Families and small temples want the drum, bells and gongs of evening worship to sound even when there are too few people to play them. They need a table-top automatic temple drum, bell and gong player: one kettle drum, a pair of bells and a pair of gongs, really struck and in full view. Recorded sound is not acceptable. The user plugs it in, sets the tempo and leaves it.

It stands on an indoor shelf among dust, incense smoke and lamp soot. Adults carry it by its top, and people lean on the drum. It sells at a middle price, and a neat metallic finish matters.

The maker is a metal-goods firm with sheet, machining, joining and finishing shops. Its regular suppliers offer all common kinds of casting, forging, moulding, extrusion, woodwork, rubber, springs, electronics and catalogue parts.

| Subject | Target or limit |
|---|---|
| Volume | 2,000 a year |
| Space | 380 long × 240 wide × 240 mm high |
| Mass | 3.2 kg at most |
| Sounding drumhead | at least 125 mm across |
| Tempo | each instrument from 100 blows a minute or fewer to at least 200, stepless |
| Loudness | no clear change with tempo |
| Supply | 12 V DC, about 10 W; plug-in adapter of 2 A with a 5.5 × 2.1 mm plug |
| Hand on the drum's front edge | 30 N down, without tipping or bending |
| Lift at the top | 55 N |
| Duty | two 15-minute sessions a day for five years |
| Drum tuning | by the owner, with a spanner |

The designer's answer:

**The same blow at any tempo**

The loudness target decides the mechanism. If a crank drove the hammers, their speed would follow the tempo, and from 100 to 200 blows a minute the energy would rise fourfold. Solenoids would separate the two, but a gong hammer needs about 17 mm of travel, and a small solenoid is weakest at the start of such a stroke. I would also need six of them, with six drivers.

So each striker is worked by a lever that the camshaft draws back against a tension spring and then lets go. The spring gives the blow and the motor only sets how often. There are six: two gong hammers, two bell strikers and two drumsticks. At two blows per camshaft turn, 200 blows a minute means 100 rpm. I aim for 120.

The springs put 0.16 N m on a hammer, 0.11 on a bell rocker and 0.12 on a stick. Over strokes of 18, 17 and 12 degrees that is 0.050, 0.033 and 0.025 J a blow. Four blows of each kind per turn make 0.43 J, or a mean of 0.07 N m at the camshaft. The peaks, when rollers climb together or land hard, are far higher, so I want several times the mean.

**Where five instruments go**

Stacking them fails on height: a 109 mm housing, a 77 mm drum and a 75 mm gong already make 261 mm. The drum therefore goes in front on two low rails, and bells and gongs hang from a gantry above the housing. That gives 343 × 212 × 213 mm; the bells set the width.

The price is an overhanging drum. Its front edge is 81 mm ahead of the front feet, so 30 N tips with 2.4 N m. By my part weights the machine weighs about 28 N, centred some 120 mm behind those feet, which holds 3.4 N m. It would tip at about 41 N.

The housing is two 1.5 mm steel side plates, 83 mm apart inside, each with its base rail folded from the same sheet. Three turned tie rods space them. A floor of 0.6 mm steel closes the housing below. Without it, a child who tipped the machine up would find an 83 mm gap with the gears 40 mm inside. With that hand load the upright walls of the two rails, 18 × 1.5 mm each, see 2,400 / 162 = 15 MPa at the front feet.

**One shaft, twelve blows a turn**

A 33 mm cam sits outside each plate. Its two notches are 6.5 mm deep and 78 degrees apart, and a hammer's and a rocker's 19 mm nylon rollers both run on it, so two cams work four levers. The cams stand 165 degrees apart to spread the blows. The sticks lie near the middle of the machine, so four small rollers on the main gear trip their tails.

Each gong hangs on two close-fitting brass rings. The hammer goes 1.3 mm past the gong's resting face, which swings it 1.7 degrees; a belting strip stops it at 2.2, so it isn't pinched. For the bells, the rocker pulls a chain, and the chain flips a small lever whose steel button stops 1.3 mm short of the bell and flies the rest. Each stick rests on a rubber-sleeved bar with its ball 1.5 mm off the head, and the rubber gives in the blow. All three gaps can be set from outside.

**22 to 1 in a narrow box**

A brushed 545 motor gives 25 mN m at 2,700 rpm. A worm could do the reduction in one step, but at about half efficiency it would leave only 0.28 N m, and I want more than that for the peaks. I use a GT2 belt, 16 to 44 teeth, and two 13 to 37 spur stages that go up to an axle and back to the camshaft: 2.75 × 2.85² = 22.3. At 80% efficiency the shaft gets 0.45 N m rated and 1.25 at the 2 A current limit, against the mean of 0.07.

At that limit the last mesh carries 1.25 / 0.0148 = 84 N. The main gear is hobbed steel. The pinion against it is acetal, for quiet running, and is the thinnest margin in the drive: I estimate up to 46 MPa at the tooth root at full tempo against 49 in fatigue. The 6 mm camshaft runs in flanged bronze bushes; the lever pivots are plain and greased.

The motor sits outside the plate under a spun cap. It swings on the lower rear tie rod to tighten the belt, and a slot at the upper one allows for that.

**How the pieces are made**

At 2,000 a year, dies pay where one casting replaces several pieces. The gantry combines beam, uprights, shelf and front frame in one 3 mm aluminium die casting. Made from sheet, it would be a weldment that had to hold bells, gongs and springs in line. It draws in one direction with 1.5 degrees of draft on most walls, and only the cross holes are drilled. Hammers, rockers, bell levers and stick holders are zinc die castings. Each is symmetrical about its parting plane, so one die serves both flanks and makes 4,000 a year.

Plates, cover, floor, brackets and gongs change cheaply as laser-cut sheet. The bells are sand-cast brass, turned outside. The drum bowl is spun stainless, its rim rolled to a bead, under a polyester head. Four M5 hooks pull the hoop down for tuning. The levers' rollers and the two plastic gears are moulded; pins and striker buttons are cold-headed.

**Wiring, assembly and service**

The nuts of the socket and the tempo potentiometer clamp a bracket with the speed board to the knob side plate. The board chops the 12 V and ends each pulse at 2 A. Two leads run from socket to board and two from board to motor, and none crosses a working joint. The plugs have two and three ways, so they can't be swapped.

The motor side plate is built up first with rods, motor, shaft, belt and gears. The knob side plate closes the box. Gantry, cams, levers and springs follow, then bells, cover, floor, gongs and finally the drum. The floor hangs on four M4 bolts, put in from outside into nuts welded to its tabs. With it off, plugs and motor pulley are reached from below. A new belt is slow work: one cam comes off, the main gear's pin is pressed out and the camshaft is drawn.

**Against the brief**

- Volume: met; no process here is stretched by 2,000 a year.
- Price: not costed; dies, bought parts and assembly time must be priced before release.
- Space: met, 343 × 212 × 213 mm in 380 × 240 × 240.
- Mass: not shown yet. The nominal figure is 2.53 kg, but my part weights add up to nearer 2.9 of the 3.2 allowed, without the guards called for below. Their weight must be worked out, and the first machine must be weighed with them on.
- Drumhead: met, 143 mm across the bead's crest against 125.
- Tempo: met at the top with 240 blows a minute against 200, from 2,700 / 22.3 × 2. The slow end, about 82, depends on the motor at low duty and is to be tested.
- Loudness: to be tested. The spring's stroke doesn't change with tempo.
- Supply: met, 12 V × 0.8 A = 9.6 W at the motor's rated load, against about 10. The board's limit matches the adapter's 2 A, and the socket takes its 5.5 × 2.1 mm plug.
- 30 N on the drum: tipping is met at about 41 N. The drum stay's 26 × 2.5 mm pad sees 2,180 / 27 = 81 MPa, against a yield of 235. The 0.7 mm bowl around its bolt, and the 2.3 mm of steel left above the slot in each rail, are to be tested.
- 55 N lift: four M5 bolts share it at 14 N each; the complete gantry is to be tested.
- Duty: to be tested. Five years at full tempo is 6.6 million shaft turns and 13 million blows per striker. Besides the acetal pinion, the hammer's neck is close, at an estimated 41 MPa against 48 for zinc in fatigue. If either cracks, the pinion needs wider teeth or the neck a thicker section.
- Tuning: met, with an M5 nut under each hook.
- Dust and soot: apart from the stainless bowl, the steel pieces I make are painted, plated or blackened, except on masked journals and seats, but the pivots have no seals and will need fresh grease. How often must be found by running a machine in dust and soot.
- Finish: gold paint and polished brass, to be judged on the first machine. The brass has no lacquer in the model and will tarnish in the smoke, so a clear coat must be chosen and the bells and gongs heard with it on.

One more weakness comes from letting the playing be seen: cams and levers run unguarded. At the current limit a cam's rim can push with 1.25 / 0.0165 = 76 N, and a family can't be relied on to keep small children away. Before release, guards must keep a child's fingers out of the cams, levers and gears. The floor does this only from below; on the flanks and at the housing's open front the need is missed. What has to be worked out is how hammers, rockers, springs and sticks pass through the guards: 25 mm from its pivot a rocker moves 7 mm, so a plain slot would leave room for a small finger beside it. The guards must also come off for greasing and weigh no more than the 0.3 kg that is left. The model doesn't have them yet.

design.py (build123d, millimetres) builds the pieces and their assembly, and ends with product, the parts list, where each made piece names the folder of its shop programs. Its other words: bodies: what moves as one, the first standing still; joins: how the copies of a body hold; joints: a tree, each at 0 in the pose drawn; stops: copies that meet at the end of a range; couples: gears, screws, belts and cables; followers: pushed along until they touch; springs: their two ends; cables: drawn only; order: each copy with the way it comes from, and how far; show: about six seconds of the product at work; slings: cloth or cord fast to two bodies; yearly: how many are made in a year; spec: the ratings, loads, sizes and flows of such a product; drives: what moves each axis. Part 1 of 3:

FILE: design.py
"""Automatic temple drum, bell and gong player: one 12 V motor, one camshaft, six sprung strikers."""
import functools
import math

from build123d import *


# x runs from the drum to the rear. Points on the flanks are (x, z); a y is the distance from the middle plane.
# Angles on the flanks rise from +x toward +z.
MOTOR_SIDE, KNOB_SIDE = SIDES = (-1, 1)
BASED = (Align.CENTER, Align.CENTER, Align.MIN)
HUNG = (Align.CENTER, Align.CENTER, Align.MAX)

# Standard fasteners, by thread
PITCH = {3: 0.5, 4: 0.7, 5: 0.8, 6: 1.0, 7: 0.75, 8: 1.0}
CLEAR = {3: 3.4, 4: 4.5, 5: 5.5, 6: 6.6, 7: 7.2, 8: 8.2}
FLATS = {4: 7, 5: 8, 6: 10, 7: 10, 8: 11}
HEAD_H = {4: 2.8, 5: 3.5, 6: 4}
NUT_H = {4: 3.2, 5: 4.7, 6: 5.2, 7: 2, 8: 2}
LOCK_NUT_H = {4: 5, 5: 6.2, 6: 7}  # ISO 10511
WASHER = {4: (4.3, 9, 0.8), 5: (5.3, 10, 1), 6: (6.4, 12, 1.6)}
WIDE_WASHER = (5.3, 15, 1.2)  # ISO 7093
RELIEF_W = 1.3  # thread relief or run-out at a shoulder
PILOT = {4: 4.2, 5: 5.2}  # holes that locate a stud
CLIP_GROOVE, CLIP_D, CLIP_T, GROOVE_W = 4, 9, 0.7, 0.8  # DIN 6799 size 4
CLUSTER_GROOVE, CLUSTER_CLIP_D = 5, 11  # DIN 6799 size 5, whose shallow groove spares the middle of the gear axle
RIVET_D, RIVET_HOLE = 3.2, 3.3  # ISO 15977
END_PLAY = 0.2
EDGE = 0.4  # chamfer on turned ends
ROOT_R = 0.8  # in the corners of cast and moulded pieces

# Side plates and cover
FOOT_D, FOOT_H = 8, 2
FOOT_X, FOOT_Y = (-96, 140), 48.5
PLATE_T, PLATE_BEND = 1.5, 1.5
PLATE_OUT = 43
PLATE_IN = PLATE_OUT - PLATE_T
RAIL_FRONT, RAIL_TOP, RAIL_OUT, RAIL_NOSE, RAIL_CORNER = -106, 23, 57.5, 13, 5
PLATE_REAR, PLATE_TOP, PLATE_CORNER, PLATE_FILLET = 158, 109, 18, 3
HANG_HOLE, HANG_D = (153, 53.5), 2  # x and y in the rail
FRONT_TIE, UPPER_TIE, LOWER_TIE = TIES = (8, 17), (127, 102), (127, 19)
TIE_D, TIE_END, TIE_LONG_END = 8, 7, 15
SPRING_BOLT, SPRING_BOLT_Y = (108, 103), 52
FRAME_BOLT = (7.5, 98)
COVER_T, COVER_FRONT, COVER_BOTTOM = 0.6, 30, 5
PLATE_BREAK, COVER_BREAK, NOSE_ROUND = 0.3, 0.2, 1  # their cut edges are broken by hand, and the rail's tip is rounded
COVER_RIVETS, TAB_W, TAB_RELIEF = ((152.5, 85), (152.5, 33)), 7, 1
FLOOR_BOLTS, FLOOR_X, FLOOR_TAB_W, FLOOR_TAB_TOP = ((30, 12), (145, 12)), (1, 157), 12, 17  # the floor is cut from the cover's sheet
DAMPER_RIVET, DAMPER_W, DAMPER_T, DAMPER_UP, DAMPER_DOWN, DAMPER_CORNER, DAMPER_LEAN = (33.5, 100), 16, 4, 46, 8, 1, 2
DAMPER_SQUEEZE = 0.2  # under the rivet's head

# Gantry
WALL, DRAFT, RIB_ROOT = 3, 1.5, 0.6
FRAME_X, WEB_X, LEG_REAR = -4, 8, 14
GANTRY_REAR = WEB_X + WALL
BEAM_HALF, BEAM_TOP, BEAM_BOTTOM, BEAM_FRONT = 81, 213, 195.5, -6
UPRIGHT_IN, UPRIGHT_RIB, UPRIGHT_OUT, GANTRY_FILLET = 17, 27.5, 38, 4
SHELF_TOP, SHELF_RISE = 143, 0.8  # the die's halves shut on each other along the shelf's slope, at 3.8 degrees
FRAME_HALF, WINDOW_HALF, WINDOW_TOP, LEG_KNEE, LEG_BOTTOM = 56, 39, 122, 76, 59
LEG_OUT, LEG_TAPER = PLATE_OUT + 3.4, 0.15
STUD_Y, STUD_Z, STUD_BOSS, STUD_SEAT = 24, 204.5, 11, BEAM_FRONT
SHELF_HOLE, SHELF_HOLE_D = (5.4, 13.5), 3.2  # x and y
SPRING_FIN, FIN_H, FIN_REAR, HOOK_HOLE = (8.5, 86.5), 7, 12, 2.5
OUTRIGGER_T, OUTRIGGER_W, OUTRIGGER_IN, OUTRIGGER_OUT, OUTRIGGER_BOLT = 2, 11, 45, 64.5, 51.5
OUTRIGGER_TRAVEL = 1.5  # up and down in the gantry's slot, which moves the striker 3 mm each way
GUIDE_W, GUIDE_H = 2, 1.5

# Bells and gongs
BELL_X, BELL_Y, BELL_Z = 2.5, 76.5, 150.5
BELL_LIP, BELL_SKIRT, BELL_WAIST, BELL_NECK = (29.5, 3), (28, 5), (18.3, 22), (13, 39)  # radius and height
BELL_STEPS = ((13.6, 41.5), (10.5, 43), (8, 44))
BELL_INSIDE = ((27.3, 0), (26.4, 4.5), (16.8, 21.5), (11, 39))
BELL_ROOF_R = 3
CROWN_D, CROWN_TOP, CROWN_FLATS, CROWN_FLAT_FROM, CROWN_HOLE = 13, 58.5, 11, 44.5, 52
GONG_X, GONG_Y, GONG_D, GONG_T, GONG_HOLE_UP = 44.5, 50.5, 75, 2, 26.5
GONG_BAR_HALF, GONG_BAR_H, GONG_BAR_T, GONG_BAR_CORNER, GONG_BAR_NICK = 69, 13, 3, 5, 1
RING_R, RING_WIRE, RING_SPREAD, RING_ARC = 9.2, 1.8, 13.3, 356
BAR_HOLE, GONG_HOLE = 2.5, 2.2  # close on the rings, so that a gong swings freely but can't turn as far as its bell
BAR_DROP, GONG_DROP = (RING_R + (hole - RING_WIRE) / 2 - thick**2 / (8 * RING_R - 4 * RING_WIRE) for hole, thick in ((BAR_HOLE, GONG_BAR_T), (GONG_HOLE, GONG_T)))
RING_Z = STUD_Z - BAR_DROP
GONG_Z = RING_Z - GONG_DROP - GONG_HOLE_UP

# Camshaft and cams
CAMSHAFT, SHAFT_D, SHAFT_PLAY, SHAFT_HALF = (75, 60.5), 6, 0.04, 64
SHAFT_TURN, CAM_LAG = 111, 165  # the motor side's set screw, and how far round the other one stands
CAM_R, CAM_T, NOTCH_R, NOTCH_AT, NOTCH_SPREAD, CAM_CORNER = 16.5, 10, 10, 20, 39, 1
FLAT_AT, FLAT_LONG = 2.5, 6
BUSH_D, BUSH_LONG, BUSH_FLANGE, BUSH_FLANGE_T = 10, 6, 14, 2  # ISO 2795 flanged bush
BUSH_Y = PLATE_IN - BUSH_FLANGE_T

# Motor, belt and gears
MOTOR = (134.2, 64)
MOTOR_D, MOTOR_LONG, MOTOR_BOSS, MOTOR_BOSS_H, MOTOR_SHAFT, MOTOR_SHAFT_OUT, MOTOR_SCREWS = 35.8, 50, 13, 3, 3.17, 18, 25  # 545 can
TERMINAL_AT, TERMINAL_H = 13, 2.5
CAP_D, CAP_T, CAP_END, CAP_CORNER, CAP_RIM, CAP_FLARE = 40.6, 0.6, 99, 2.5, 44.5, 1.3
CAP_CENTRE = 1.5  # the mark in the cap's end is the blank's centring hole
FLANGE_T, FLANGE_R, EAR_W, EAR_PAST = 1.5, 23, 16, 7
MOTOR_PLATE_T, CAN_PLAY, MOTOR_WINDOW = 1, 0.3, 34  # the motor's own plate lies under the flange
MOTOR_Y = PLATE_OUT + MOTOR_PLATE_T
LEAD_HOLE_AT, LEAD_HOLE_D, LEAD_HOLE_TURN, LEAD_D, GROMMET_GRIP = 18.8, 6, -108, 1.4, 0.3
LEAD_NOTCH_W, LEAD_NOTCH_TO = 8, 21
BELT_PITCH, BELT_W, BELT_T, BELT_Y, SMALL_TEETH, BIG_TEETH = 2, 6, 0.6, 35, 16, 44  # GT2, 180 long
BELT_TAKE_UP = 4.4  # in the upper ears; the motor swings on the lower tie rod and moves 2.4 mm
SMALL_R, BIG_R = (round(teeth * BELT_PITCH / math.pi / 2 - 0.254, 2) for teeth in (SMALL_TEETH, BIG_TEETH))
MODULE, PINION_TEETH, GEAR_TEETH, SHIFT, BACKLASH = 0.8, 13, 37, 0.35, 0.1
TOOTH_ROOT_R = 0.3
AXLE = (CAMSHAFT[0], CAMSHAFT[1] + MODULE * (PINION_TEETH + GEAR_TEETH) / 2)
AXLE_END, RUNNING_BORE = 6.5, 6.1
PULLEY_Y = BUSH_Y - END_PLAY
PULLEY_W, PULLEY_FLANGE_R, PULLEY_FLANGE_T, FIRST_PINION_W = 7.8, 15, 1, 6
CLUSTER_Y, CLUSTER_GEAR_W, CLUSTER_SLEEVE, CLUSTER_PINION_W, CLUSTER_LONG = 29.5, 4.5, 13, 8, 35.5
CLUSTER_SHOULDER, CLUSTER_NOSE = CLUSTER_Y - 6, (4.3, 4.2)  # shoulder and clip each stand 1 mm off the main gear's teeth
GEAR_WEB, GEAR_HUB, GEAR_RIM = 2.5, 10.5, 22.5
MAIN_W, MAIN_HUB, MAIN_HUB_H, MAIN_PIN, MAIN_PIN_Y = 10, 11, 7, 2, 8.5
PULLEY_SLEEVE, SPACER_D, SPACER_BORE = (4.4, 4.15), 10, 6.2  # they locate the main gear, and with it the camshaft, between the bushes
PULLEY_LONG, SPACER_LONG = PULLEY_Y - MAIN_W / 2 - END_PLAY, PULLEY_Y - MAIN_W / 2 - MAIN_HUB_H
TRIP_AT, TRIP_D, TRIP_PIN, TRIP_LONG, TRIP_STAGGER = 9.5, 7, 4, 16, -40  # on ISO 7379 screws
RATIO = BIG_TEETH / SMALL_TEETH * (GEAR_TEETH / PINION_TEETH) ** 2

# Levers: x along the lever from its pivot, z outward from the middle of its web
WEB_Y, LEVER_T, LEVER_W = 52.5, 3, 10.5
PIVOT_D, PIVOT_PLAY, POST_FLATS, LEVER_POST_FLATS, POST_STUD, POST_TIP = 5, 0.06, 8, 10, 9, 2
HUB_D, HUB_IN, HUB_OUT = 11, -3.3, 7
FORK_IN, FORK_OUT, FORK_ROOM, GUSSET_T = 4.5, 12.5, 11, 2
ROLLER_D, ROLLER_W, ROLLER_HUB, ROLLER_BORE, ROLLER_RIM = 19, 6, 9, 5.3, 14.5
PIN_D, PIN_LONG, PIN_HEAD, PIN_HEAD_H, PRESS = 5, 16.5, 11, 1.6, 0.02
BARREL_D, BARREL_LONG = 12, 13
BUTTON_SHANK, BUTTON_LONG, BUTTON_D, BUTTON_RIM, BUTTON_H = 6, 14, 13.5, 1.5, 5
MARK_D, MARK_DEEP = 3.5, 0.3
HAMMER, HAMMER_ROLLER, HAMMER_HEAD = (59, 98), 24.5, 54
HAMMER_HOLES, HAMMER_HOLE_D, HAMMER_MARKS = (-14.5, -24, -33.5), 3, (-42, -8.5, 17.2)
PEG_AT, PEG_D, PEG_HEAD, PEG_END, WAIST_AT, WAIST_W, HAMMER_SPRING_Y = 14, 3.5, 5.5, -7, 7.5, 2.5, 48.8
WAIST_OUT, HAMMER_NECK_OUT = 2, 5  # from hub to fork, a neck of the lever's full width lies over the waist and bears the blow
ROCKER, ROCKER_ROLLER, ROCKER_CHAIN = (37.5, 47), 25.5, 59.5
CRANK_FROM, CRANK_TO, CRANK, CRANK_R, ROCKER_HOLE, ROCKER_MARKS = -25, -44, 13, 8, -15, (-10, -53)
SPRING_EAR, SPRING_EAR_R = (8, 9), 3.2  # one on each edge, so that one rocker serves both flanks
BELL_LEVER, BELL_LEVER_EYE, BELL_LEVER_STRIKER, BELL_LEVER_W, BELL_HUB = (-36, 135.5), (-15.5, -1.2), 27, 10, 3.3
CHAIN_HOLE, CHAIN_LINKS, CHAIN_WIRE, CHAIN_PITCH, LINK_W = 3, 15, 1.2, 4.2, 4.2
CHAIN_LONG = CHAIN_LINKS * CHAIN_PITCH  # inside its end links
LINK_RING_R, LINK_RING_ARC, LINK_RING_SEAT = 4.5, 356, 5.1

# Drumsticks: x along the stick from its pivot, toward the tail
STICK, STICK_Y, STICK_RISE, STICK_REACH = (7.5, 67), 17.5, 23, 98
BALL_D, STICK_D, STICK_NECK, STICK_THREAD = 18, 7.45, 17, 10
HOLDER_NOSE, HOLDER_BACK, HOLDER_D, HOLDER_COLLAR, HOLDER_HUB, HOLDER_HUB_D = 36.5, 13, 14, 15, 6.5, 12
SOCKET_D, SOCKET_DEEP, STICK_SEAT = 7.5, 6, 0.45  # the shank bears in a reamed socket and seats on the drill's cone, which spares its thread
HOLDER_THREAD, HOLDER_DRILLED, HOLDER_CORE, HOLDER_CORE_R = 18.5, 20.5, 23, (2.4, 1.85)
TAIL_T, TAIL_LONG, TAIL_TURN, TAIL_TIP, TAIL_RING = 4, 61, 20.5, 7, (19, 3)
STRAP_T, STRAP_W = 2, 11
SPIGOT_D, SPIGOT_LONG, SPIGOT_GRIP, SPIGOT_PILOT = 7, 3.3, 0.05, 7.2  # a stick's post is pressed into its strap and pilots in the side plate
REST_SLEEVE, REST_AT = 11, 30
REST_D, REST_END, SLEEVE_BORE, REST_SINK = 6, 6.5, 5.6, 0.4  # a thick sleeve of 40 Shore A, into which the spring presses the holder

# Drum: z along its axis from the head, x toward the sticks
DRUM, DRUM_TILT = (-104, 101.5), 19
HOOP_R, HOOP_WIRE, HOOP_Z = 76, 3.5, -3.6
BOWL_R, BOWL_T, BOWL_ROUND = 70, 0.7, 43
BOWL_DEEP = 77
BEAD_R, BEAD_ARC = 2.1, 210  # the rim is rolled outward to a bearing edge
BEAD_AT = BOWL_R - BOWL_T + BEAD_R
SKIN_T, SKIN_DRAFT = 0.3, 3
FLESH_IN, FLESH_W, FLESH_CORNER = 74.3, 3, 1
LUG_TURNS, LUG_Z, LUG_D, LUG_TIP, LUG_STUD = (-45, 45, 135, -135), -30, 8.5, 86, 8.5
LUG_COLLAR_D, LUG_COLLAR_TO = 10, 75
HOOK_R, HOOK_D, HOOK_END, HOOK_THREAD = 81, 5, -42, 15
HOOK_T, HOOK_EDGE_T, HOOK_W, HOOK_TAPER = 2.7, 2, 9.5, 6  # the rod's end as it is struck flat
HOOK_KNEE_Z, HOOK_KNEE_R, HOOK_LIP = -20, 7.5, 35  # the lip goes this many degrees past the hoop's crown
STAY_T, STAY_W, STAY_PAD, STAY_PAST, STAY_CORNER = 2.5, 10, 13, 6.5, 4
CRADLE_AT, CRADLE_TRAVEL, CRADLE_SLOT = 33.5, 1, 5.1
CRADLE_T, CRADLE_REAR, CRADLE_H, CRADLE_WEB, CRADLE_TAP, CRADLE_DRILLED = 12, 5, 9, 5.5, 11, 14
DOWEL_D, DOWEL_LONG, DOWEL_DRILLED, DOWEL_UP, DOWEL_OUT, HORN_H, HORN_W = 5, 8, 12, 6, 1.3, 5.2, 3  # a dowel above each screw runs in the same slot and fixes the drum's tilt

# Electrics
SOCKET, KNOB = (139, 91), (147, 70)
SOCKET_BEZEL, SOCKET_BEZEL_T = 15, 2.5
KNOB_FROM, KNOB_LONG, KNOB_SKIRT, KNOB_GRIP, KNOB_TOP = 46, 16, 15, 12, 10
BOARD_T, BOARD_X, BOARD_Y = 1.6, (0.5, 46), (-10, 29)
BOARD_HOLES, BOARD_HOLE_D, STANDOFF_D, STANDOFF_LONG = ((7.5, 25), (42, 17.5), (42, -6)), 3.2, 4.2, 10
BRACKET_T, BRACKET_RIM = 1.5, 7
POT_AXIS, POT_BODY, POT_BUSH, POT_SHAFT = 6.5, (13.3, 9.5, 11.3), 7, 19  # Alps RK097
POT_LUG_W, POT_LUG_AT, POT_LUG_H = 2, 5.5, 0.8
POT_PINS = ((5, 2.5), (5, 0), (5, -2.5), (11.25, 2.5), (11.25, -2.5))
PLUG_PITCH, PLUG_BODY = 2.5, (4.9, 5.8, 7)  # JST XH; its length is this and the span of its pins
SUPPLY_PLUG, MOTOR_PLUG = (19, 25), (31, 25)
SUPPLY_WAYS, MOTOR_WAYS = 2, 3  # unlike, so that the leads can't be swapped; the motor's middle way is empty

# Tension springs: wire, outside diameter, coils and free length over the hooks
SPRING_WIRE, SPRING_D = 1, 10
HOOK_LOOP = (SPRING_D - SPRING_WIRE) / 2
HAMMER_SPRING, ROCKER_SPRING, STICK_SPRING = (20, 39), (18, 37), (38, 57)  # 0.16, 0.11 and 0.12 N m on their levers


def polar(centre, radius, angle):
    return (centre[0] + radius * math.cos(math.radians(angle)), centre[1] + radius * math.sin(math.radians(angle)))


def heading(a, b):
    return math.degrees(math.atan2(b[1] - a[1], b[0] - a[0]))


def on_lever(pivot, angle, point):
    return polar(polar(pivot, point[0], angle), point[1], angle + 90)


def settle(error, low, high):
    """The value between low and high at which the error changes its sign."""
    for _ in range(40):
        middle = (low + high) / 2
        low, high = (middle, high) if (error(middle) > 0) == (error(low) > 0) else (low, middle)
    return low


def cam_corner(turn, way):
    """Centre of the rounding where a notch meets the rim."""
    rim, notch = CAM_R - CAM_CORNER, NOTCH_R + CAM_CORNER
    return polar(CAMSHAFT, rim, turn + way * math.degrees(math.acos((rim**2 + NOTCH_AT**2 - notch**2) / (2 * rim * NOTCH_AT))))


def roller_gap(roller, cam_turn):
    """Room between a roller and its cam."""
    gap = math.dist(roller, CAMSHAFT) - CAM_R
    for notch in (cam_turn + 180 - NOTCH_SPREAD, cam_turn + 180 + NOTCH_SPREAD):
        corners = [cam_corner(notch, way) for way in (-1, 1)]
        if abs((heading(CAMSHAFT, roller) - notch + 180) % 360 - 180) < abs((heading(CAMSHAFT, corners[0]) - notch + 180) % 360 - 180):
            gap = min(math.dist(roller, CAMSHAFT) - NOTCH_AT + NOTCH_R, *(math.dist(roller, c) - CAM_CORNER for c in corners))
    return gap - ROLLER_D / 2


def lever_turn(pivot, arm, cam_turn):
    """The angle at which a lever's roller lies on its cam."""
    toward = heading(pivot, CAMSHAFT)
    return settle(lambda a: roller_gap(polar(pivot, arm, a), cam_turn) - 0.01, toward - 50, toward - 15)


def chain_points(lever_turn, rocker_turn, reach):
    """The points that lie this far from the chain's two holes, along its end rings."""
    top, bottom = on_lever(BELL_LEVER, lever_turn, BELL_LEVER_EYE), polar(ROCKER, -ROCKER_CHAIN, rocker_turn)
    return polar(top, reach, heading(top, bottom)), polar(bottom, reach, heading(bottom, top))


def bell_lever_turn(rocker_turn):
    span = math.sqrt((CHAIN_LONG - CHAIN_WIRE) ** 2 - (BELL_Y - WEB_Y - CRANK) ** 2)
    return settle(lambda a: math.dist(*chain_points(a, rocker_turn, LINK_RING_SEAT + LINK_RING_R)) - span, -50, 60)


def meshed(turn, teeth, other_teeth, toward):
    """The turn of a gear that meshes with one that stands at this turn."""
    return toward + 180 + 180 / other_teeth + (toward - turn) * teeth / other_teeth


def spot(point, y):
    return Vector(point[0], y, point[1])


def flank(point, y, side, turn=0):
    """A place on one flank, with z outward."""
    return Location(Plane(spot(point, side * y), spot(polar((0, 0), 1, turn), 0), (0, side, 0)))


def inward(point, y, side, turn=0):
    return flank(point, -y, -side, turn)


def rearward(x, y, z, way=1):
    return Location(Plane((x, y, z), (0, 1, 0), (way, 0, 0)))


def between(a, b, across):
    """A place at a with z toward b."""
    along = (b - a).normalized()
    return Location(Plane(a, Vector(across) - along * along.dot(Vector(across)), along))


def stretched(a, b, past_a, past_b):
    along = (b - a).normalized()
    return a - along * past_a, b + along * past_b


CAM_TURN = {MOTOR_SIDE: SHAFT_TURN, KNOB_SIDE: SHAFT_TURN + CAM_LAG}
HAMMER_TURN = {s: lever_turn(HAMMER, HAMMER_ROLLER, CAM_TURN[s]) for s in SIDES}
ROCKER_TURN = {s: lever_turn(ROCKER, ROCKER_ROLLER, CAM_TURN[s]) for s in SIDES}
BELL_LEVER_TURN = {s: bell_lever_turn(ROCKER_TURN[s]) for s in SIDES}
CLUSTER_TURN = meshed(SHAFT_TURN, GEAR_TEETH, PINION_TEETH, 90)
PULLEY_TURN = meshed(CLUSTER_TURN, GEAR_TEETH, PINION_TEETH, -90)
TRIP_TURNS = {MOTOR_SIDE: (0, 180), KNOB_SIDE: (TRIP_STAGGER, TRIP_STAGGER + 180)}
REST_BAR = on_lever(STICK, -STICK_RISE, (-REST_AT, REST_SINK - (HOLDER_D + REST_SLEEVE) / 2))
DRUM_PLACE = Location(Plane(spot(DRUM, 0), spot(polar((0, 0), 1, -DRUM_TILT), 0), spot(polar((0, 0), 1, 90 - DRUM_TILT), 0)))
CRADLE_Z = -BOWL_DEEP - STAY_T - CRADLE_H / 2
CRADLE_SCREW = on_lever(DRUM, -DRUM_TILT, (CRADLE_AT, CRADLE_Z))
CRADLE_DOWEL = polar(CRADLE_SCREW, DOWEL_UP, 90)
POT_Y = PLATE_IN - BRACKET_T
BOARD_PLACE = Location(Plane((KNOB[0] - POT_AXIS - BOARD_T, POT_Y, KNOB[1]), (0, -1, 0), (1, 0, 0)))
LEAD_HOLE = polar(MOTOR, LEAD_HOLE_AT, LEAD_HOLE_TURN)
MOTOR_HOLES = [polar(MOTOR, MOTOR_SCREWS / 2, turn) for turn in (90, -90)]
LEVER_POST_H = WEB_Y + HUB_IN - END_PLAY - PLATE_OUT
BELL_POST_H = BELL_Y - BELL_HUB - END_PLAY - OUTRIGGER_OUT
STICK_POST_H = PLATE_IN - STRAP_T - STICK_Y - HOLDER_HUB - END_PLAY


def along_rings(side, reach):
    top, bottom = chain_points(BELL_LEVER_TURN[side], ROCKER_TURN[side], reach)
    return spot(top, side * BELL_Y), spot(bottom, side * (WEB_Y + CRANK))


def chain_ends(side):
    return stretched(*along_rings(side, LINK_RING_SEAT + LINK_RING_R), CHAIN_WIRE, CHAIN_WIRE)


def hammer_spring_ends(side):
    bolt, peg = spot(SPRING_BOLT, side * HAMMER_SPRING_Y), spot(polar(HAMMER, PEG_AT, HAMMER_TURN[side]), side * HAMMER_SPRING_Y)
    return stretched(bolt, peg, 2 + SPRING_WIRE / 2, (PEG_D + SPRING_WIRE) / 2)


def rocker_spring_ends(side):
    seat = SPRING_WIRE / 2 + 0.2 - HOOK_HOLE / 2
    return stretched(spot(SPRING_FIN, side * WEB_Y), spot(on_lever(ROCKER, ROCKER_TURN[side], SPRING_EAR), side * WEB_Y), seat, seat)


SHELF_LOOP = ((SHELF_HOLE[0] + SHELF_HOLE_D / 2 + GANTRY_REAR) / 2, SHELF_TOP - 3.6)
TAIL_HOLE = on_lever(STICK, -STICK_RISE, TAIL_RING)
TAIL_RING_AT = polar(TAIL_HOLE, LINK_RING_R + 0.15, heading(TAIL_HOLE, SHELF_LOOP))


def stick_spring_ends(side):
    return stretched(spot(SHELF_LOOP, side * SHELF_HOLE[1]), spot(TAIL_RING_AT, side * STICK_Y), HOOK_LOOP, (CHAIN_WIRE + SPRING_WIRE) / 2 - LINK_RING_R)


def fitted(ends):
    return round((ends[1] - ends[0]).length, 1)


# Sketches that several pieces share
def section(points, *rounds):
    """An outline in x and z, such as half of a round piece; rounds: a radius and the corners that take it."""
    with BuildSketch(Plane.XZ) as sketch:
        Polygon(*points, align=None)
        for radius, *places in rounds:
            fillet(corners(sketch, *places), radius)
    return sketch.sketch


def corners(sketch, *points):
    return [v for v in sketch.vertices() if any(math.dist((v.X, v.Y), p) < 0.01 for p in points)]


def stud_outline(thread, shoulder, tip, relieved=False):
    """From a shoulder over the thread to the axis. Without a relief, the stud's plain root pilots it in its plate."""
    way, root = math.copysign(1, tip - shoulder), round(thread / 2 - 0.7 * PITCH[thread], 1)
    neck = shoulder + way * RELIEF_W
    start = [(root, shoulder), (root, neck), (thread / 2, neck)] if relieved else [(thread / 2, shoulder)]
    return start + [(thread / 2, tip - way * (thread / 2 - root)), (root, tip), (0, tip)]


def groove_outline(radius, start, root=CLIP_GROOVE):
    return [(radius, start), (root / 2, start), (root / 2, start + GROOVE_W), (radius, start + GROOVE_W)]


@functools.cache
def tooth_form(teeth, shift):
    """Involute teeth of 20 degrees, one of them on +x."""
    pressure, pitch = math.radians(20), MODULE * teeth / 2
    base, tip, root = pitch * math.cos(pressure), pitch + MODULE * (1 + shift), pitch - MODULE * (1.25 - shift)

    def half(radius):
        roll = math.acos(min(base / radius, 1))
        thick = MODULE * (math.pi / 2 + 2 * shift * math.tan(pressure)) - BACKLASH
        return math.degrees(thick / (2 * pitch) + math.tan(pressure) - pressure - math.tan(roll) + roll)

    radii = (max(base, root), (max(base, root) + tip) / 2, tip)
    with BuildSketch() as wheel:
        with BuildLine():
            for turn in (360 * k / teeth for k in range(teeth)):
                for way in (-1, 1):
                    ThreePointArc(*[polar((0, 0), r, turn + way * half(r)) for r in radii])
                    if root < base:
                        Line(*[polar((0, 0), r, turn + way * half(base)) for r in (root, base)])
                ThreePointArc(*[polar((0, 0), tip, turn + way * half(tip)) for way in (-1, 0, 1)])
                ThreePointArc(*[polar((0, 0), root, turn + a) for a in (half(root), 180 / teeth, 360 / teeth - half(root))])
        make_face()
        fillet([v for v in wheel.vertices() if math.hypot(v.X, v.Y) < root + 0.01], TOOTH_ROOT_R)
    return wheel.sketch


def belt_form(teeth, radius):
    """GT2 pulley teeth."""
    with BuildSketch() as wheel:
        Circle(radius)
        with PolarLocations(radius - 0.17, teeth):
            Circle(0.58, mode=Mode.SUBTRACT)
    return wheel.sketch


def hull_of_circles(a, radius_a, b, radius_b):
    slant = math.degrees(math.acos((radius_a - radius_b) / math.dist(a, b)))
    along = heading(a, b)
    with BuildSketch() as hull:
        with BuildLine():
            for way in (-1, 1):
                Line(polar(a, radius_a, along + way * slant), polar(b, radius_b, along + way * slant))
            ThreePointArc(*[polar(a, radius_a, along + t) for t in (slant, 180, -slant)])
            ThreePointArc(*[polar(b, radius_b, along + t) for t in (slant, 0, -slant)])
        make_face()
    return hull.sketch


# Housing
WALL_FROM = FOOT_H + PLATE_T + PLATE_BEND
RAIL_FROM = PLATE_OUT + PLATE_BEND


def plate_wall(side, bush_hole=BUSH_D):
    """The upright part of a side plate, as x and z."""
    holes = [(FRAME_BOLT, CLEAR[5]), (STICK, SPIGOT_PILOT), (SPRING_BOLT, CLEAR[4])] + [(p, RIVET_HOLE) for p in (*COVER_RIVETS, DAMPER_RIVET)]
    holes += [(p, PILOT[5]) for p in TIES] + [(p, PILOT[4]) for p in (HAMMER, ROCKER, AXLE)] + [(CAMSHAFT, bush_hole)]
    holes += [(p, CLEAR[4]) for p in FLOOR_BOLTS]
    if side == KNOB_SIDE:
        holes += [(SOCKET, CLEAR[8]), (KNOB, CLEAR[7])]
    with BuildSketch() as wall:
        Polygon((RAIL_FRONT, WALL_FROM), (PLATE_REAR, WALL_FROM), (PLATE_REAR, PLATE_TOP), (0, PLATE_TOP), (0, RAIL_TOP), (RAIL_FRONT, RAIL_TOP), align=None)
        fillet(corners(wall, (PLATE_REAR, PLATE_TOP)), PLATE_CORNER)
        fillet(corners(wall, (0, PLATE_TOP), (0, RAIL_TOP), (RAIL_FRONT, RAIL_TOP)), PLATE_FILLET)
        for point, diameter in holes:
            with Locations(point):
                Circle(diameter / 2, mode=Mode.SUBTRACT)
        with Locations(polar(CRADLE_SCREW, DOWEL_UP / 2, 90)):
            SlotCenterToCenter(DOWEL_UP + 2 * CRADLE_TRAVEL, CRADLE_SLOT, rotation=90, mode=Mode.SUBTRACT)
        if side == MOTOR_SIDE:
            add(hull_of_circles(MOTOR, MOTOR_WINDOW / 2, LEAD_HOLE, LEAD_HOLE_D), mode=Mode.SUBTRACT)  # passes pulley, screws and leads
    return wall.sketch


def plate_rail():
    """The flat of a base rail, as x and y."""
    with BuildSketch() as rail:
        tip = (RAIL_FRONT, RAIL_FROM + NOSE_ROUND)
        Polygon((RAIL_FRONT, RAIL_FROM), (PLATE_REAR, RAIL_FROM), (PLATE_REAR, RAIL_OUT), (RAIL_FRONT + RAIL_NOSE, RAIL_OUT), tip, align=None)
        fillet(corners(rail, tip), NOSE_ROUND)
        fillet(corners(rail, (PLATE_REAR, RAIL_OUT), (RAIL_FRONT + RAIL_NOSE, RAIL_OUT)), RAIL_CORNER)
        with Locations(HANG_HOLE):
            Circle(HANG_D / 2, mode=Mode.SUBTRACT)
    return rail.sketch


def broad_faces(sheet, thick):
    """The two sides of a bent sheet, without its cut faces."""
    return [face for face in sheet.faces() if 2 * face.area / face.outer_wire().length > thick]


def cut_edges(faces):
    """The edges round these broad faces of a bent sheet, without its holes and bend lines."""
    edges = [edge for face in faces for edge in face.outer_wire().edges()]
    return [edge for edge in edges if edges.count(edge) == 1]


def side_plate(side):
    with BuildPart() as plate:
        extrude(Plane.XZ.offset(-PLATE_OUT) * plate_wall(side), PLATE_T, dir=(0, -1, 0))
        extrude(Plane.XY.offset(FOOT_H) * plate_rail(), PLATE_T, dir=(0, 0, 1))
        with BuildSketch(Plane.YZ.offset(RAIL_FRONT)):
            with Locations((RAIL_FROM, WALL_FROM)):
                Circle(PLATE_BEND + PLATE_T)
                Circle(PLATE_BEND, mode=Mode.SUBTRACT)
                Rectangle(4 * PLATE_T, 4 * PLATE_T, align=Align.MAX, mode=Mode.INTERSECT)
        extrude(amount=PLATE_REAR - RAIL_FRONT)
        chamfer(cut_edges(broad_faces(plate, PLATE_T)), PLATE_BREAK)
        if side == MOTOR_SIDE:
            mirror(about=Plane.XZ, mode=Mode.REPLACE)
    return plate.part


def make_motor_side_plate():
    return side_plate(MOTOR_SIDE)


def make_knob_side_plate():
    return side_plate(KNOB_SIDE)


COVER_IN = PLATE_REAR + COVER_T  # the tabs' bends need this room behind the plates
COVER_ROUND = PLATE_CORNER + COVER_T


def make_cover():
    with BuildPart() as cover:
        with BuildSketch(Plane.XZ) as arch:
            for grow, mode in ((COVER_T, Mode.ADD), (0, Mode.SUBTRACT)):
                top_rear = (COVER_IN + grow, PLATE_TOP + grow)
                with BuildSketch(mode=mode) as outline:
                    Polygon((COVER_FRONT, COVER_BOTTOM), (top_rear[0], COVER_BOTTOM), top_rear, (COVER_FRONT, top_rear[1]), align=None)
                    fillet(corners(outline, top_rear), COVER_ROUND + grow)
        extrude(amount=PLATE_OUT, both=True)
        for rivet in COVER_RIVETS:
            with Locations((COVER_IN, PLATE_OUT, rivet[1])):
                Box(4 * COVER_T, 2 * (COVER_T + TAB_RELIEF), TAB_W + 2 * TAB_RELIEF, mode=Mode.SUBTRACT)
            with BuildSketch(Plane.XY.offset(rivet[1])):
                with Locations((PLATE_REAR, PLATE_OUT - COVER_T)):
                    Circle(2 * COVER_T)
                    Circle(COVER_T, mode=Mode.SUBTRACT)
                    Rectangle(4 * COVER_T, 4 * COVER_T, align=Align.MIN, mode=Mode.INTERSECT)
                with Locations((COVER_IN, PLATE_OUT - COVER_T)):
                    Rectangle(COVER_T, TAB_RELIEF, align=(Align.MIN, Align.MAX))
            extrude(amount=TAB_W / 2, both=True)
            with BuildSketch(Plane.XZ.offset(-PLATE_OUT)):
                with Locations(rivet):
                    Circle(TAB_W / 2)
                    Rectangle(PLATE_REAR - rivet[0], TAB_W, align=(Align.MIN, Align.CENTER))
                    Circle(RIVET_HOLE / 2, mode=Mode.SUBTRACT)
            extrude(amount=-COVER_T)
        split(bisect_by=Plane.XZ, keep=Keep.BOTTOM)
        mirror(about=Plane.XZ)
        chamfer(cut_edges(broad_faces(cover, COVER_T)), COVER_BREAK)
    return cover.part


def make_floor():
    """Closes the housing below; its tabs stand against the side plates."""
    outer, inner = (PLATE_IN, WALL_FROM), (PLATE_IN - COVER_T, WALL_FROM + COVER_T)
    half = [outer, (outer[0], FLOOR_TAB_TOP), (inner[0], FLOOR_TAB_TOP), inner]
    with BuildPart() as floor:
        with Locations((sum(FLOOR_X) / 2, 0, WALL_FROM)):
            Box(FLOOR_X[1] - FLOOR_X[0], 2 * (PLATE_IN - 2 * COVER_T), COVER_T, align=BASED)
        for bolt in FLOOR_BOLTS:
            with BuildSketch(Plane.YZ.offset(bolt[0])) as tabs:
                Polygon(*half, *[(-y, z) for y, z in half[::-1]], align=None)
                fillet(corners(tabs, outer, (-outer[0], outer[1])), 2 * COVER_T)
                fillet(corners(tabs, inner, (-inner[0], inner[1])), COVER_T)
            extrude(amount=FLOOR_TAB_W / 2, both=True)
        with Locations(*[(x, 0, z) for x, z in FLOOR_BOLTS]):
            Cylinder(CLEAR[4] / 2, 2 * PLATE_OUT, rotation=(90, 0, 0), mode=Mode.SUBTRACT)
    return floor.part


def rod_outline(diameter, span, thread, first, second, grooves=()):
    """A spacer rod from z = 0 to its span, with a stud at each end."""
    r = diameter / 2
    return stud_outline(thread, 0, -first)[::-1] + [(r, 0), *(p for groove in grooves for p in groove_outline(r, *groove)), (r, span)] + stud_outline(thread, span, span + second)


def spacer_rod(diameter, span, thread, first, second):
    with BuildPart() as rod:
        revolve(section(rod_outline(diameter, span, thread, first, second)), Axis.Z)
    return rod.part


def make_front_tie_rod():
    return spacer_rod(TIE_D, 2 * PLATE_IN, 5, TIE_END, TIE_END)


def make_rear_tie_rod():
    return spacer_rod(TIE_D, 2 * PLATE_IN, 5, TIE_LONG_END, TIE_END)


def make_rest_bar():
    return spacer_rod(REST_D, 2 * (PLATE_IN - STRAP_T), 4, REST_END, REST_END)


SLEEVE_LONG = 2 * (PLATE_IN - STRAP_T) - 1


def make_rest_sleeve():
    with BuildPart() as sleeve:
        Cylinder(REST_SLEEVE / 2, SLEEVE_LONG)
        Hole(SLEEVE_BORE / 2)
    return sleeve.part


STRAP_ENDS = [(x - STICK[0], z - STICK[1]) for x, z in (REST_BAR, ROCKER)]


def strap_outline(spigot_hole):
    """About the stick's pivot. The front arm carries the rest bar; the rear one is bolted under the rocker post's nut"""
    with BuildSketch() as strap:
        for end in STRAP_ENDS:
            with Locations((end[0] / 2, end[1] / 2)):
                SlotCenterToCenter(math.hypot(*end), STRAP_W, rotation=heading((0, 0), end))
        Circle(spigot_hole / 2, mode=Mode.SUBTRACT)
        with Locations(*STRAP_ENDS):
            Circle(PILOT[4] / 2, mode=Mode.SUBTRACT)
    return strap.sketch


def make_rest_strap():
    with BuildPart() as strap:
        extrude(strap_outline(SPIGOT_D), STRAP_T)
    return strap.part


def make_gong_damper():
    """Stiff canvas-faced belting, which the gong meets edge-on once the hammer has let go of it."""
    with BuildPart() as damper:
        with BuildSketch() as strip:
            with Locations((-DAMPER_DOWN, 0)):
                Rectangle(DAMPER_DOWN + DAMPER_UP, DAMPER_W, align=(Align.MIN, Align.CENTER))
            fillet(strip.vertices(), DAMPER_CORNER)
            Circle(RIVET_HOLE / 2, mode=Mode.SUBTRACT)
        extrude(amount=DAMPER_T)
    return damper.part


# Gantry
FRAME_BACK = FRAME_X + WALL
FRAME_TOP = SHELF_TOP - SHELF_RISE


def roots(casting, x):
    """The inside corners in which ribs and flanges stand on the wall at x."""
    return [e for e in casting.edges().filter_by_position(Axis.X, x - 0.01, x + 0.01) if e.is_interior]


def cast_wall(outline, deep):
    """Stands forward from its outline, with draft all round."""
    with BuildPart() as wall:
        extrude(outline, deep, dir=(-1, 0, 0))
        draft(wall.faces().sort_by(Axis.X)[1:-1], Plane.ZY.offset(-outline.bounding_box().max.X), DRAFT)
    return wall.part


def gantry_casting():
    """The die casting, drawn along x; one half is built and mirrored."""
    with BuildPart() as gantry:
        with BuildSketch(Plane.YZ.offset(GANTRY_REAR), mode=Mode.PRIVATE) as web:
            foot = SHELF_TOP - WALL / 2
            Polygon((-WALL, BEAM_BOTTOM), (UPRIGHT_IN, BEAM_BOTTOM), (UPRIGHT_IN, foot), (UPRIGHT_OUT, foot), (UPRIGHT_OUT, BEAM_BOTTOM), (BEAM_HALF, BEAM_BOTTOM), (BEAM_HALF, BEAM_TOP), (-WALL, BEAM_TOP), align=None)
            fillet(corners(web, (UPRIGHT_IN, BEAM_BOTTOM), (UPRIGHT_OUT, BEAM_BOTTOM), (BEAM_HALF, BEAM_BOTTOM)), GANTRY_FILLET)
        add(cast_wall(web.sketch, WALL))
        # top flange, the rib of the upright and the stud's boss
        with BuildSketch(Plane.YZ.offset(GANTRY_REAR), mode=Mode.PRIVATE) as flange:
            with Locations((BEAM_HALF, BEAM_TOP)):
                Rectangle(BEAM_HALF + WALL, WALL + 0.4, align=Align.MAX)
        add(cast_wall(flange.sketch, GANTRY_REAR - BEAM_FRONT))
        with BuildSketch(Plane.YZ.offset(GANTRY_REAR), mode=Mode.PRIVATE) as rib:
            with Locations((UPRIGHT_RIB, foot)):
                Rectangle(WALL + 0.6, STUD_Z - foot, align=(Align.CENTER, Align.MIN))
        add(cast_wall(rib.sketch, GANTRY_REAR - FRAME_X))
        with BuildSketch(Plane.YZ.offset(WEB_X)):
            with Locations((STUD_Y, STUD_Z)):
                Circle(STUD_BOSS / 2 + 0.4)
                Rectangle(STUD_BOSS + 0.8, BEAM_TOP - WALL / 2 - STUD_Z, align=(Align.CENTER, Align.MIN))
        extrude(amount=STUD_SEAT - WEB_X, taper=DRAFT)
        fillet(roots(gantry, WEB_X), RIB_ROOT)
        # front frame
        with BuildSketch(Plane.YZ.offset(FRAME_BACK), mode=Mode.PRIVATE) as frame:
            Polygon((-WALL, WINDOW_TOP), (WINDOW_HALF, WINDOW_TOP), (WINDOW_HALF, LEG_BOTTOM), (LEG_OUT + 2 * RIB_ROOT, LEG_BOTTOM), (FRAME_HALF, LEG_KNEE), (FRAME_HALF, FRAME_TOP), (-WALL, FRAME_TOP), align=None)
            fillet(corners(frame, (WINDOW_HALF, WINDOW_TOP), (FRAME_HALF, LEG_KNEE), (FRAME_HALF, FRAME_TOP)), GANTRY_FILLET)
        add(cast_wall(frame.sketch, WALL))
        split(bisect_by=Plane.XZ, keep=Keep.BOTTOM)
        # shelf and the leg that is bolted to the side plate
        for x, share in ((FRAME_BACK, 0), (LEG_REAR, 1)):
            top = FRAME_TOP + share * SHELF_RISE * (LEG_REAR - FRAME_BACK) / (GANTRY_REAR - FRAME_BACK)
            inner, outer, bottom = PLATE_OUT + share * LEG_TAPER, LEG_OUT - share * LEG_TAPER, LEG_BOTTOM + 2 * RIB_ROOT + share * SHELF_RISE
            with BuildSketch(Plane.YZ.offset(x)) as leg:
                Polygon((0, top - WALL), (inner, top - WALL), (inner, bottom), (outer, bottom), (outer, top), (0, top), align=None)
                fillet(corners(leg, (inner, top - WALL)), WALL / 2)
        loft(ruled=True)
        with BuildSketch(Plane.XZ):
            Polygon((GANTRY_REAR, PLATE_TOP + WALL), (LEG_REAR + WALL, PLATE_TOP - WALL), (LEG_REAR + WALL, BEAM_BOTTOM), (GANTRY_REAR, BEAM_BOTTOM), align=None)
        extrude(amount=-FRAME_HALF, mode=Mode.SUBTRACT)
        fillet([e for e in roots(gantry, FRAME_BACK) if e.center().Z < FRAME_TOP - WALL / 2], RIB_ROOT)
        # room for the rest's strap
        with BuildSketch(Plane.YZ.offset(FRAME_BACK)) as room:
            with Locations((PLATE_OUT, LEG_KNEE)):
                Rectangle(PLATE_OUT, LEG_KNEE, align=Align.MAX)
        extrude(amount=-WALL, taper=-DRAFT, mode=Mode.SUBTRACT)
        extrude(room.sketch, WALL, mode=Mode.SUBTRACT)
        # gusset at the knee, and the fin that holds the rocker's spring
        for x, outer, thick in ((FRAME_BACK, FRAME_HALF - 1.5, WALL), (GANTRY_REAR, LEG_OUT + 0.5, WALL - 1)):
            with BuildSketch(Plane.YZ.offset(x)):
                with Locations((outer, LEG_KNEE + WALL / 2)):
                    Rectangle(outer - LEG_OUT + WALL / 2, thick, align=(Align.MAX, Align.CENTER))
        loft(ruled=True)
        with BuildSketch(Plane.YZ.offset(FRAME_BACK)):
            with Locations((WEB_Y, SPRING_FIN[1])):
                Rectangle(WALL, FIN_H + 0.6)
        extrude(amount=FIN_REAR - FRAME_BACK, taper=DRAFT)
        fillet(gantry.edges(Select.LAST).group_by(Axis.X)[0], RIB_ROOT)
        # rib that guides the outrigger's foot
        with BuildSketch(Plane.YZ.offset(FRAME_X)):
            with Locations((OUTRIGGER_IN - 0.1, BELL_LEVER[1])):
                Rectangle(GUIDE_W, OUTRIGGER_W + OUTRIGGER_TRAVEL, align=(Align.MAX, Align.CENTER))
        extrude(amount=-GUIDE_H, taper=DRAFT)
        # cored holes
        with BuildSketch(Plane.YZ.offset(GANTRY_REAR)):
            with Locations((STUD_Y, STUD_Z)):
                Circle(CLEAR[6] / 2 - 0.2)
        extrude(amount=STUD_SEAT - GANTRY_REAR, taper=-DRAFT, mode=Mode.SUBTRACT)
        with BuildSketch(Plane.YZ.offset(GANTRY_REAR)):
            with Locations((BELL_Y, BELL_Z + CROWN_HOLE)):
                Circle(CLEAR[4] / 2)
        extrude(amount=-WALL, taper=-DRAFT, mode=Mode.SUBTRACT)
        with BuildSketch(Plane.YZ.offset(FRAME_BACK)):
            with Locations((OUTRIGGER_BOLT, BELL_LEVER[1])):
                SlotCenterToCenter(2 * OUTRIGGER_TRAVEL, CLEAR[4], rotation=90)
        extrude(amount=-WALL, taper=-DRAFT, mode=Mode.SUBTRACT)
        mirror(about=Plane.XZ)
    return gantry.part


def make_gantry():
    with BuildPart() as gantry:
        add(gantry_casting())
        with BuildSketch(Plane.XZ):
            with Locations(FRAME_BOLT, STICK):
                Circle(CLEAR[5] / 2)
        extrude(amount=LEG_OUT + 1, both=True, mode=Mode.SUBTRACT)
        with Locations(*[flank(SPRING_FIN, WEB_Y, side) for side in SIDES]):
            Cylinder(HOOK_HOLE / 2, 2 * WALL, mode=Mode.SUBTRACT)
        with Locations(*[(SHELF_HOLE[0], side * SHELF_HOLE[1], SHELF_TOP - WALL / 2) for side in SIDES]):
            Cylinder(SHELF_HOLE_D / 2, 2 * WALL, mode=Mode.SUBTRACT)
    return gantry.part


OUTRIGGER_FOOT, OUTRIGGER_ARM = OUTRIGGER_OUT - OUTRIGGER_IN, FRAME_X - BELL_LEVER[0]


def make_outrigger():
    """The foot lies along x and the arm along y, from the outer corner."""
    with BuildPart() as bracket:
        with BuildSketch() as angle:
            reach = OUTRIGGER_ARM + OUTRIGGER_W / 2
            Polygon((0, 0), (OUTRIGGER_FOOT, 0), (OUTRIGGER_FOOT, OUTRIGGER_T), (OUTRIGGER_T, OUTRIGGER_T), (OUTRIGGER_T, reach), (0, reach), align=None)
            fillet(corners(angle, (0, 0)), 2 * OUTRIGGER_T)
            fillet(corners(angle, (OUTRIGGER_T, OUTRIGGER_T)), OUTRIGGER_T)
        extrude(amount=OUTRIGGER_W / 2, both=True)
        with BuildSketch(Plane.YZ):
            with Locations((OUTRIGGER_ARM, 0)):
                Rectangle(OUTRIGGER_W, 2 * OUTRIGGER_W, align=(Align.MIN, Align.CENTER))
                Circle(OUTRIGGER_W / 2, mode=Mode.SUBTRACT)
                Circle(CLEAR[4] / 2)
        extrude(amount=OUTRIGGER_T, mode=Mode.SUBTRACT)
        with Locations(Location((OUTRIGGER_OUT - OUTRIGGER_BOLT, 0, 0), (90, 0, 0))):
            Hole(CLEAR[4] / 2, OUTRIGGER_T)
    return bracket.part


# Bells and gongs
def bell_outside():
    """The lip below the waist, and the stepped shoulder and crown above it."""
    lip = [(BELL_LIP[0] - 0.8, 0), (BELL_LIP[0], 0.8), BELL_LIP, BELL_SKIRT]
    steps, height = [BELL_NECK], BELL_NECK[1] + 0.6
    for radius, top in BELL_STEPS:
        steps += [(radius, height), (radius, top - 0.6), (radius - 0.6, top)]
        height = top
    return lip, steps + [(CROWN_D / 2, height), (CROWN_D / 2, CROWN_TOP)]


def make_bell():
    lip, steps = bell_outside()
    mouth, bow, waist, top = BELL_INSIDE
    with BuildPart() as bell:
        with BuildSketch(Plane.XZ) as outline:
            with BuildLine():
                Polyline(bow, mouth, *lip)
                ThreePointArc(BELL_SKIRT, BELL_WAIST, BELL_NECK)
                Polyline(*steps, (0, CROWN_TOP), (0, top[1]), top)
                ThreePointArc(top, waist, bow)
            make_face()
            fillet(corners(outline, top), BELL_ROOF_R)
        revolve(axis=Axis.Z)
        with Locations(*[(way * (CROWN_FLATS + CROWN_D) / 2, 0, CROWN_FLAT_FROM) for way in (-1, 1)]):
            Box(CROWN_D, CROWN_D, CROWN_TOP, align=BASED, mode=Mode.SUBTRACT)
        with Locations((0, 0, CROWN_HOLE)):
            Cylinder(CLEAR[4] / 2, CROWN_D, rotation=(0, 90, 0), mode=Mode.SUBTRACT)
    return bell.part


def make_gong():
    with BuildPart() as gong:
        with BuildSketch():
            Circle(GONG_D / 2)
            with Locations((-RING_SPREAD, GONG_HOLE_UP), (RING_SPREAD, GONG_HOLE_UP)):
                Circle(GONG_HOLE / 2, mode=Mode.SUBTRACT)
        extrude(amount=GONG_T)
    return gong.part


RING_YS = [side * GONG_Y + way * RING_SPREAD for side in SIDES for way in (-1, 1)]


def make_gong_bar():
    with BuildPart() as bar:
        with BuildSketch():
            RectangleRounded(2 * GONG_BAR_HALF, GONG_BAR_H, GONG_BAR_CORNER)
            x, y = polar((GONG_BAR_HALF - GONG_BAR_CORNER, GONG_BAR_H / 2 - GONG_BAR_CORNER), GONG_BAR_CORNER, 55)
            with Locations((-x, y), (x, y)):
                Circle(GONG_BAR_NICK, mode=Mode.SUBTRACT)
            with Locations(*[(side * STUD_Y, 0) for side in SIDES]):
                Circle(CLEAR[6] / 2, mode=Mode.SUBTRACT)
            with Locations(*[(y, 0) for y in RING_YS]):
                Circle(BAR_HOLE / 2, mode=Mode.SUBTRACT)
        extrude(amount=GONG_BAR_T)
    return bar.part


def wire_ring(radius, wire, arc):
    with BuildPart() as ring:
        with BuildSketch(Plane.XZ):
            with Locations((radius, 0)):
                Circle(wire / 2)
        revolve(axis=Axis.Z, revolution_arc=arc)
    return ring.part


def make_gong_ring():
    return wire_ring(RING_R, RING_WIRE, RING_ARC)


def make_link_ring():
    return wire_ring(LINK_RING_R, CHAIN_WIRE, LINK_RING_ARC)

# Drive
def eared_outline():
    """About the motor's axis. It turns on the lower tie rod and is slotted at the upper one."""
    x, low, high = UPPER_TIE[0] - MOTOR[0], LOWER_TIE[1] - MOTOR[1], UPPER_TIE[1] - MOTOR[1]
    with BuildSketch() as outline:
        Circle(FLANGE_R)
        with Locations((x, (low + high) / 2)):
            RectangleRounded(EAR_W, high - low + 2 * EAR_PAST, 2)
        fillet([v for v in outline.vertices() if abs(math.hypot(v.X, v.Y) - FLANGE_R) < 0.01 and abs(v.Y) > 1], 6)
        with Locations((x, low)):
            Circle(PILOT[5] / 2, mode=Mode.SUBTRACT)
        with Locations((x, high)):
            SlotCenterToCenter(BELT_TAKE_UP, CLEAR[5], mode=Mode.SUBTRACT)
    return outline.sketch


def make_motor_plate():
    """Carries the motor and the leads' grommet, and moves with the cap"""
    with BuildPart() as plate:
        with BuildSketch():
            add(eared_outline())
            Circle(MOTOR_BOSS / 2 + 0.1, mode=Mode.SUBTRACT)
            with PolarLocations(MOTOR_SCREWS / 2, 2, 90):
                Circle(CLEAR[3] / 2, mode=Mode.SUBTRACT)
            with PolarLocations(LEAD_HOLE_AT, 1, LEAD_HOLE_TURN):
                Circle(LEAD_HOLE_D / 2, mode=Mode.SUBTRACT)
        extrude(amount=MOTOR_PLATE_T)
    return plate.part


def make_motor_flange():
    """Its bore centres the cap on the motor's can; a notch passes the leads."""
    with BuildPart() as flange:
        with BuildSketch():
            add(eared_outline())
            Circle((MOTOR_D + CAN_PLAY) / 2, mode=Mode.SUBTRACT)
            RectangleRounded(LEAD_NOTCH_TO, LEAD_NOTCH_W, 1.5, LEAD_HOLE_TURN, (Align.MIN, Align.CENTER), Mode.SUBTRACT)
        extrude(amount=FLANGE_T)
    return flange.part


def cup_section(radius, deep, thick, corner, rim, flare):
    """A spun cup with its bottom's outside on z = 0 and a flared rim."""
    with BuildSketch(Plane.XZ) as cup:
        inner, under = radius - thick, deep - thick
        Polygon((0, 0), (radius, 0), (radius, under), (rim, under), (rim, deep), (inner, deep), (inner, thick), (0, thick), align=None)
        for point, size in (((radius, 0), corner), ((inner, thick), corner - thick), ((radius, under), flare), ((inner, deep), flare + thick)):
            fillet(corners(cup, point), size)
    return cup.sketch


CAP_DEEP = CAP_END - MOTOR_Y - FLANGE_T


def make_motor_cap():
    with BuildPart() as cap:
        revolve(cup_section(CAP_D / 2, CAP_DEEP, CAP_T, CAP_CORNER, CAP_RIM / 2, CAP_FLARE), Axis.Z)
        Hole(CAP_CENTRE / 2)
    return cap.part


def make_camshaft():
    """Along z from the motor side; x points at that side's set screw."""
    r = (SHAFT_D - SHAFT_PLAY) / 2
    with BuildPart() as shaft:
        Cylinder(r, 2 * SHAFT_HALF)
        chamfer(shaft.edges().filter_by(GeomType.CIRCLE), EDGE)
        for side, turn in ((MOTOR_SIDE, 0), (KNOB_SIDE, -CAM_LAG)):
            with Locations(Rot(0, 0, turn) * Pos(FLAT_AT, 0, side * (SHAFT_HALF - CAM_T / 2))):
                Box(SHAFT_D, SHAFT_D, FLAT_LONG, align=(Align.MIN, Align.CENTER, Align.CENTER), mode=Mode.SUBTRACT)
        with Locations((0, 0, MAIN_PIN_Y)):
            Cylinder(MAIN_PIN / 2, SHAFT_D, rotation=(0, 90, 0), mode=Mode.SUBTRACT)
    return shaft.part


def cam_outline():
    with BuildSketch() as outline:
        Circle(CAM_R)
        with Locations(*[polar((0, 0), NOTCH_AT, 180 + way * NOTCH_SPREAD) for way in (-1, 1)]):
            Circle(NOTCH_R, mode=Mode.SUBTRACT)
        fillet([v for v in outline.vertices() if abs(math.hypot(v.X, v.Y) - CAM_R) < 0.01 and v.X < 0], CAM_CORNER)
    return outline.sketch


def make_cam():
    with BuildPart() as cam:
        extrude(cam_outline(), CAM_T)
        Hole(SHAFT_D / 2)
        with Locations(Location((0, 0, CAM_T / 2), (0, 90, 0))):
            Cylinder(2, CAM_R + 1, align=BASED, mode=Mode.SUBTRACT)
    return cam.part


AXLE_GROOVES = (PLATE_IN - CLUSTER_Y - END_PLAY - GROOVE_W, PLATE_IN - CLUSTER_Y + CLUSTER_LONG + 1.5 * END_PLAY)


def make_gear_axle():
    with BuildPart() as axle:
        revolve(section(rod_outline(SHAFT_D, 2 * PLATE_IN, 4, AXLE_END, AXLE_END, zip(AXLE_GROOVES, (CLIP_GROOVE, CLUSTER_GROOVE)))), Axis.Z)
    return axle.part


def make_pulley_pinion():
    """Runs free on the camshaft"""
    with BuildPart() as pulley:
        extrude(belt_form(BIG_TEETH, BIG_R), PULLEY_W)
        with Locations((0, 0, PULLEY_W)):
            Cylinder(PULLEY_FLANGE_R, PULLEY_FLANGE_T, align=BASED)
        extrude(Plane.XY.offset(PULLEY_W + PULLEY_FLANGE_T) * tooth_form(PINION_TEETH, SHIFT), FIRST_PINION_W)
        toothed = PULLEY_W + PULLEY_FLANGE_T + FIRST_PINION_W
        with Locations((0, 0, toothed)):
            Cone(*PULLEY_SLEEVE, PULLEY_LONG - toothed, align=BASED)
        revolve(coring(PULLEY_W + PULLEY_FLANGE_T - GEAR_WEB), Axis.Z, mode=Mode.SUBTRACT)
        Hole(RUNNING_BORE / 2)
    return pulley.part


def coring(deep):
    """The ring that is cored out between hub and rim."""
    lean = deep * math.tan(math.radians(DRAFT))
    floor = [(GEAR_RIM / 2 - lean, deep), (GEAR_HUB / 2 + lean, deep)]
    return section([(GEAR_HUB / 2, 0), (GEAR_RIM / 2, 0), *floor], (ROOT_R, *floor))


def make_cluster_gear():
    """Runs free on the fixed axle"""
    with BuildPart() as cluster:
        extrude(tooth_form(GEAR_TEETH, -SHIFT), CLUSTER_GEAR_W)
        with Locations((0, 0, CLUSTER_GEAR_W)):
            Cone(CLUSTER_SLEEVE / 2 + 0.1, CLUSTER_SLEEVE / 2 - 0.15, CLUSTER_SHOULDER - CLUSTER_GEAR_W, align=BASED)
        extrude(Plane.XY.offset(CLUSTER_SHOULDER) * tooth_form(PINION_TEETH, SHIFT), CLUSTER_PINION_W)
        toothed = CLUSTER_SHOULDER + CLUSTER_PINION_W
        with Locations((0, 0, toothed)):
            Cone(*CLUSTER_NOSE, CLUSTER_LONG - toothed, align=BASED)
        revolve(coring(CLUSTER_GEAR_W - GEAR_WEB), Axis.Z, mode=Mode.SUBTRACT)
        Hole(RUNNING_BORE / 2)
    return cluster.part


TRIP_HOLES = [polar((0, 0), TRIP_AT, -turn) for side in SIDES for turn in TRIP_TURNS[side]]


def make_main_gear():
    """Along z from the motor side, about its middle plane"""
    with BuildPart() as gear:
        extrude(tooth_form(GEAR_TEETH, -SHIFT), MAIN_W / 2, both=True)
        Cylinder(MAIN_HUB / 2, MAIN_W / 2 + MAIN_HUB_H, align=BASED)
        Hole(SHAFT_D / 2)
        with Locations(*TRIP_HOLES):
            Cylinder(1.5, MAIN_W, mode=Mode.SUBTRACT)
        with Locations((0, 0, MAIN_PIN_Y)):
            Cylinder(MAIN_PIN / 2, MAIN_HUB, rotation=(0, 90, 0), mode=Mode.SUBTRACT)
    return gear.part


def make_gear_spacer():
    with BuildPart() as spacer:
        Cylinder(SPACER_D / 2, SPACER_LONG, align=BASED)
        chamfer(spacer.edges().filter_by(GeomType.CIRCLE), EDGE)
        Hole(SPACER_BORE / 2)
    return spacer.part


TRIP_BORE = TRIP_PIN + 0.1


def make_trip_roller():
    with BuildPart() as roller:
        Cylinder(TRIP_D / 2, TRIP_LONG - 2 * END_PLAY, align=BASED)
        chamfer(roller.edges().filter_by(GeomType.CIRCLE), EDGE)
        Hole(TRIP_BORE / 2)
    return roller.part


# Levers. Each is even about its own x-z plane, where the die parts, so that one casting serves both flanks.
def drafted(profile, plan, half, *rounds):
    """A lever's side profile (x, z), drawn both ways from the parting and trimmed to its plan."""
    with BuildPart() as arm:
        extrude(section(profile, *rounds), half, both=True, taper=DRAFT)
        extrude(plan, 2 * FORK_OUT, both=True, mode=Mode.INTERSECT)
    return arm.part


def fork_profile(roller, neck=LEVER_T / 2):
    """From the web's outer face round bridge and cheeks to its inner face."""
    t, bridge, end = LEVER_T / 2, roller - FORK_ROOM, roller + LEVER_W
    pad = roller - ROLLER_HUB / 2
    return [(bridge - LEVER_T, neck), (bridge - LEVER_T, FORK_OUT + LEVER_T), (end, FORK_OUT + LEVER_T), (end, FORK_OUT), (bridge, FORK_OUT), (bridge, t), (pad - LEVER_T, t), (pad, FORK_IN), (end, FORK_IN), (end, -t)]


def fork_rounds(roller, neck=LEVER_T / 2):
    root, shoulder, _, _, throat, floor, *_ = fork_profile(roller, neck)
    return (ROOT_R, root, throat, floor), (ROOT_R + LEVER_T / 2, shoulder)


def lever_hub(low, high):
    with BuildSketch() as plan:
        Circle(HUB_D / 2)
    return drafted([(-HUB_D, low), (HUB_D, low), (HUB_D, high), (-HUB_D, high)], plan.sketch, HUB_D)


def gusset(roller):
    bridge = roller - FORK_ROOM - LEVER_T + 0.5
    return section([(HUB_D / 2 - 1, 0), (bridge, 0), (bridge, FORK_OUT + LEVER_T - 1), (HUB_D / 2 - 1, HUB_OUT - 2)])


def barrel(x):
    with BuildPart() as head:
        with BuildSketch(Plane.XZ):
            with Locations((x, 0)):
                Circle(BARREL_D / 2)
        extrude(amount=BARREL_LONG / 2, both=True, taper=DRAFT)
    return head.part
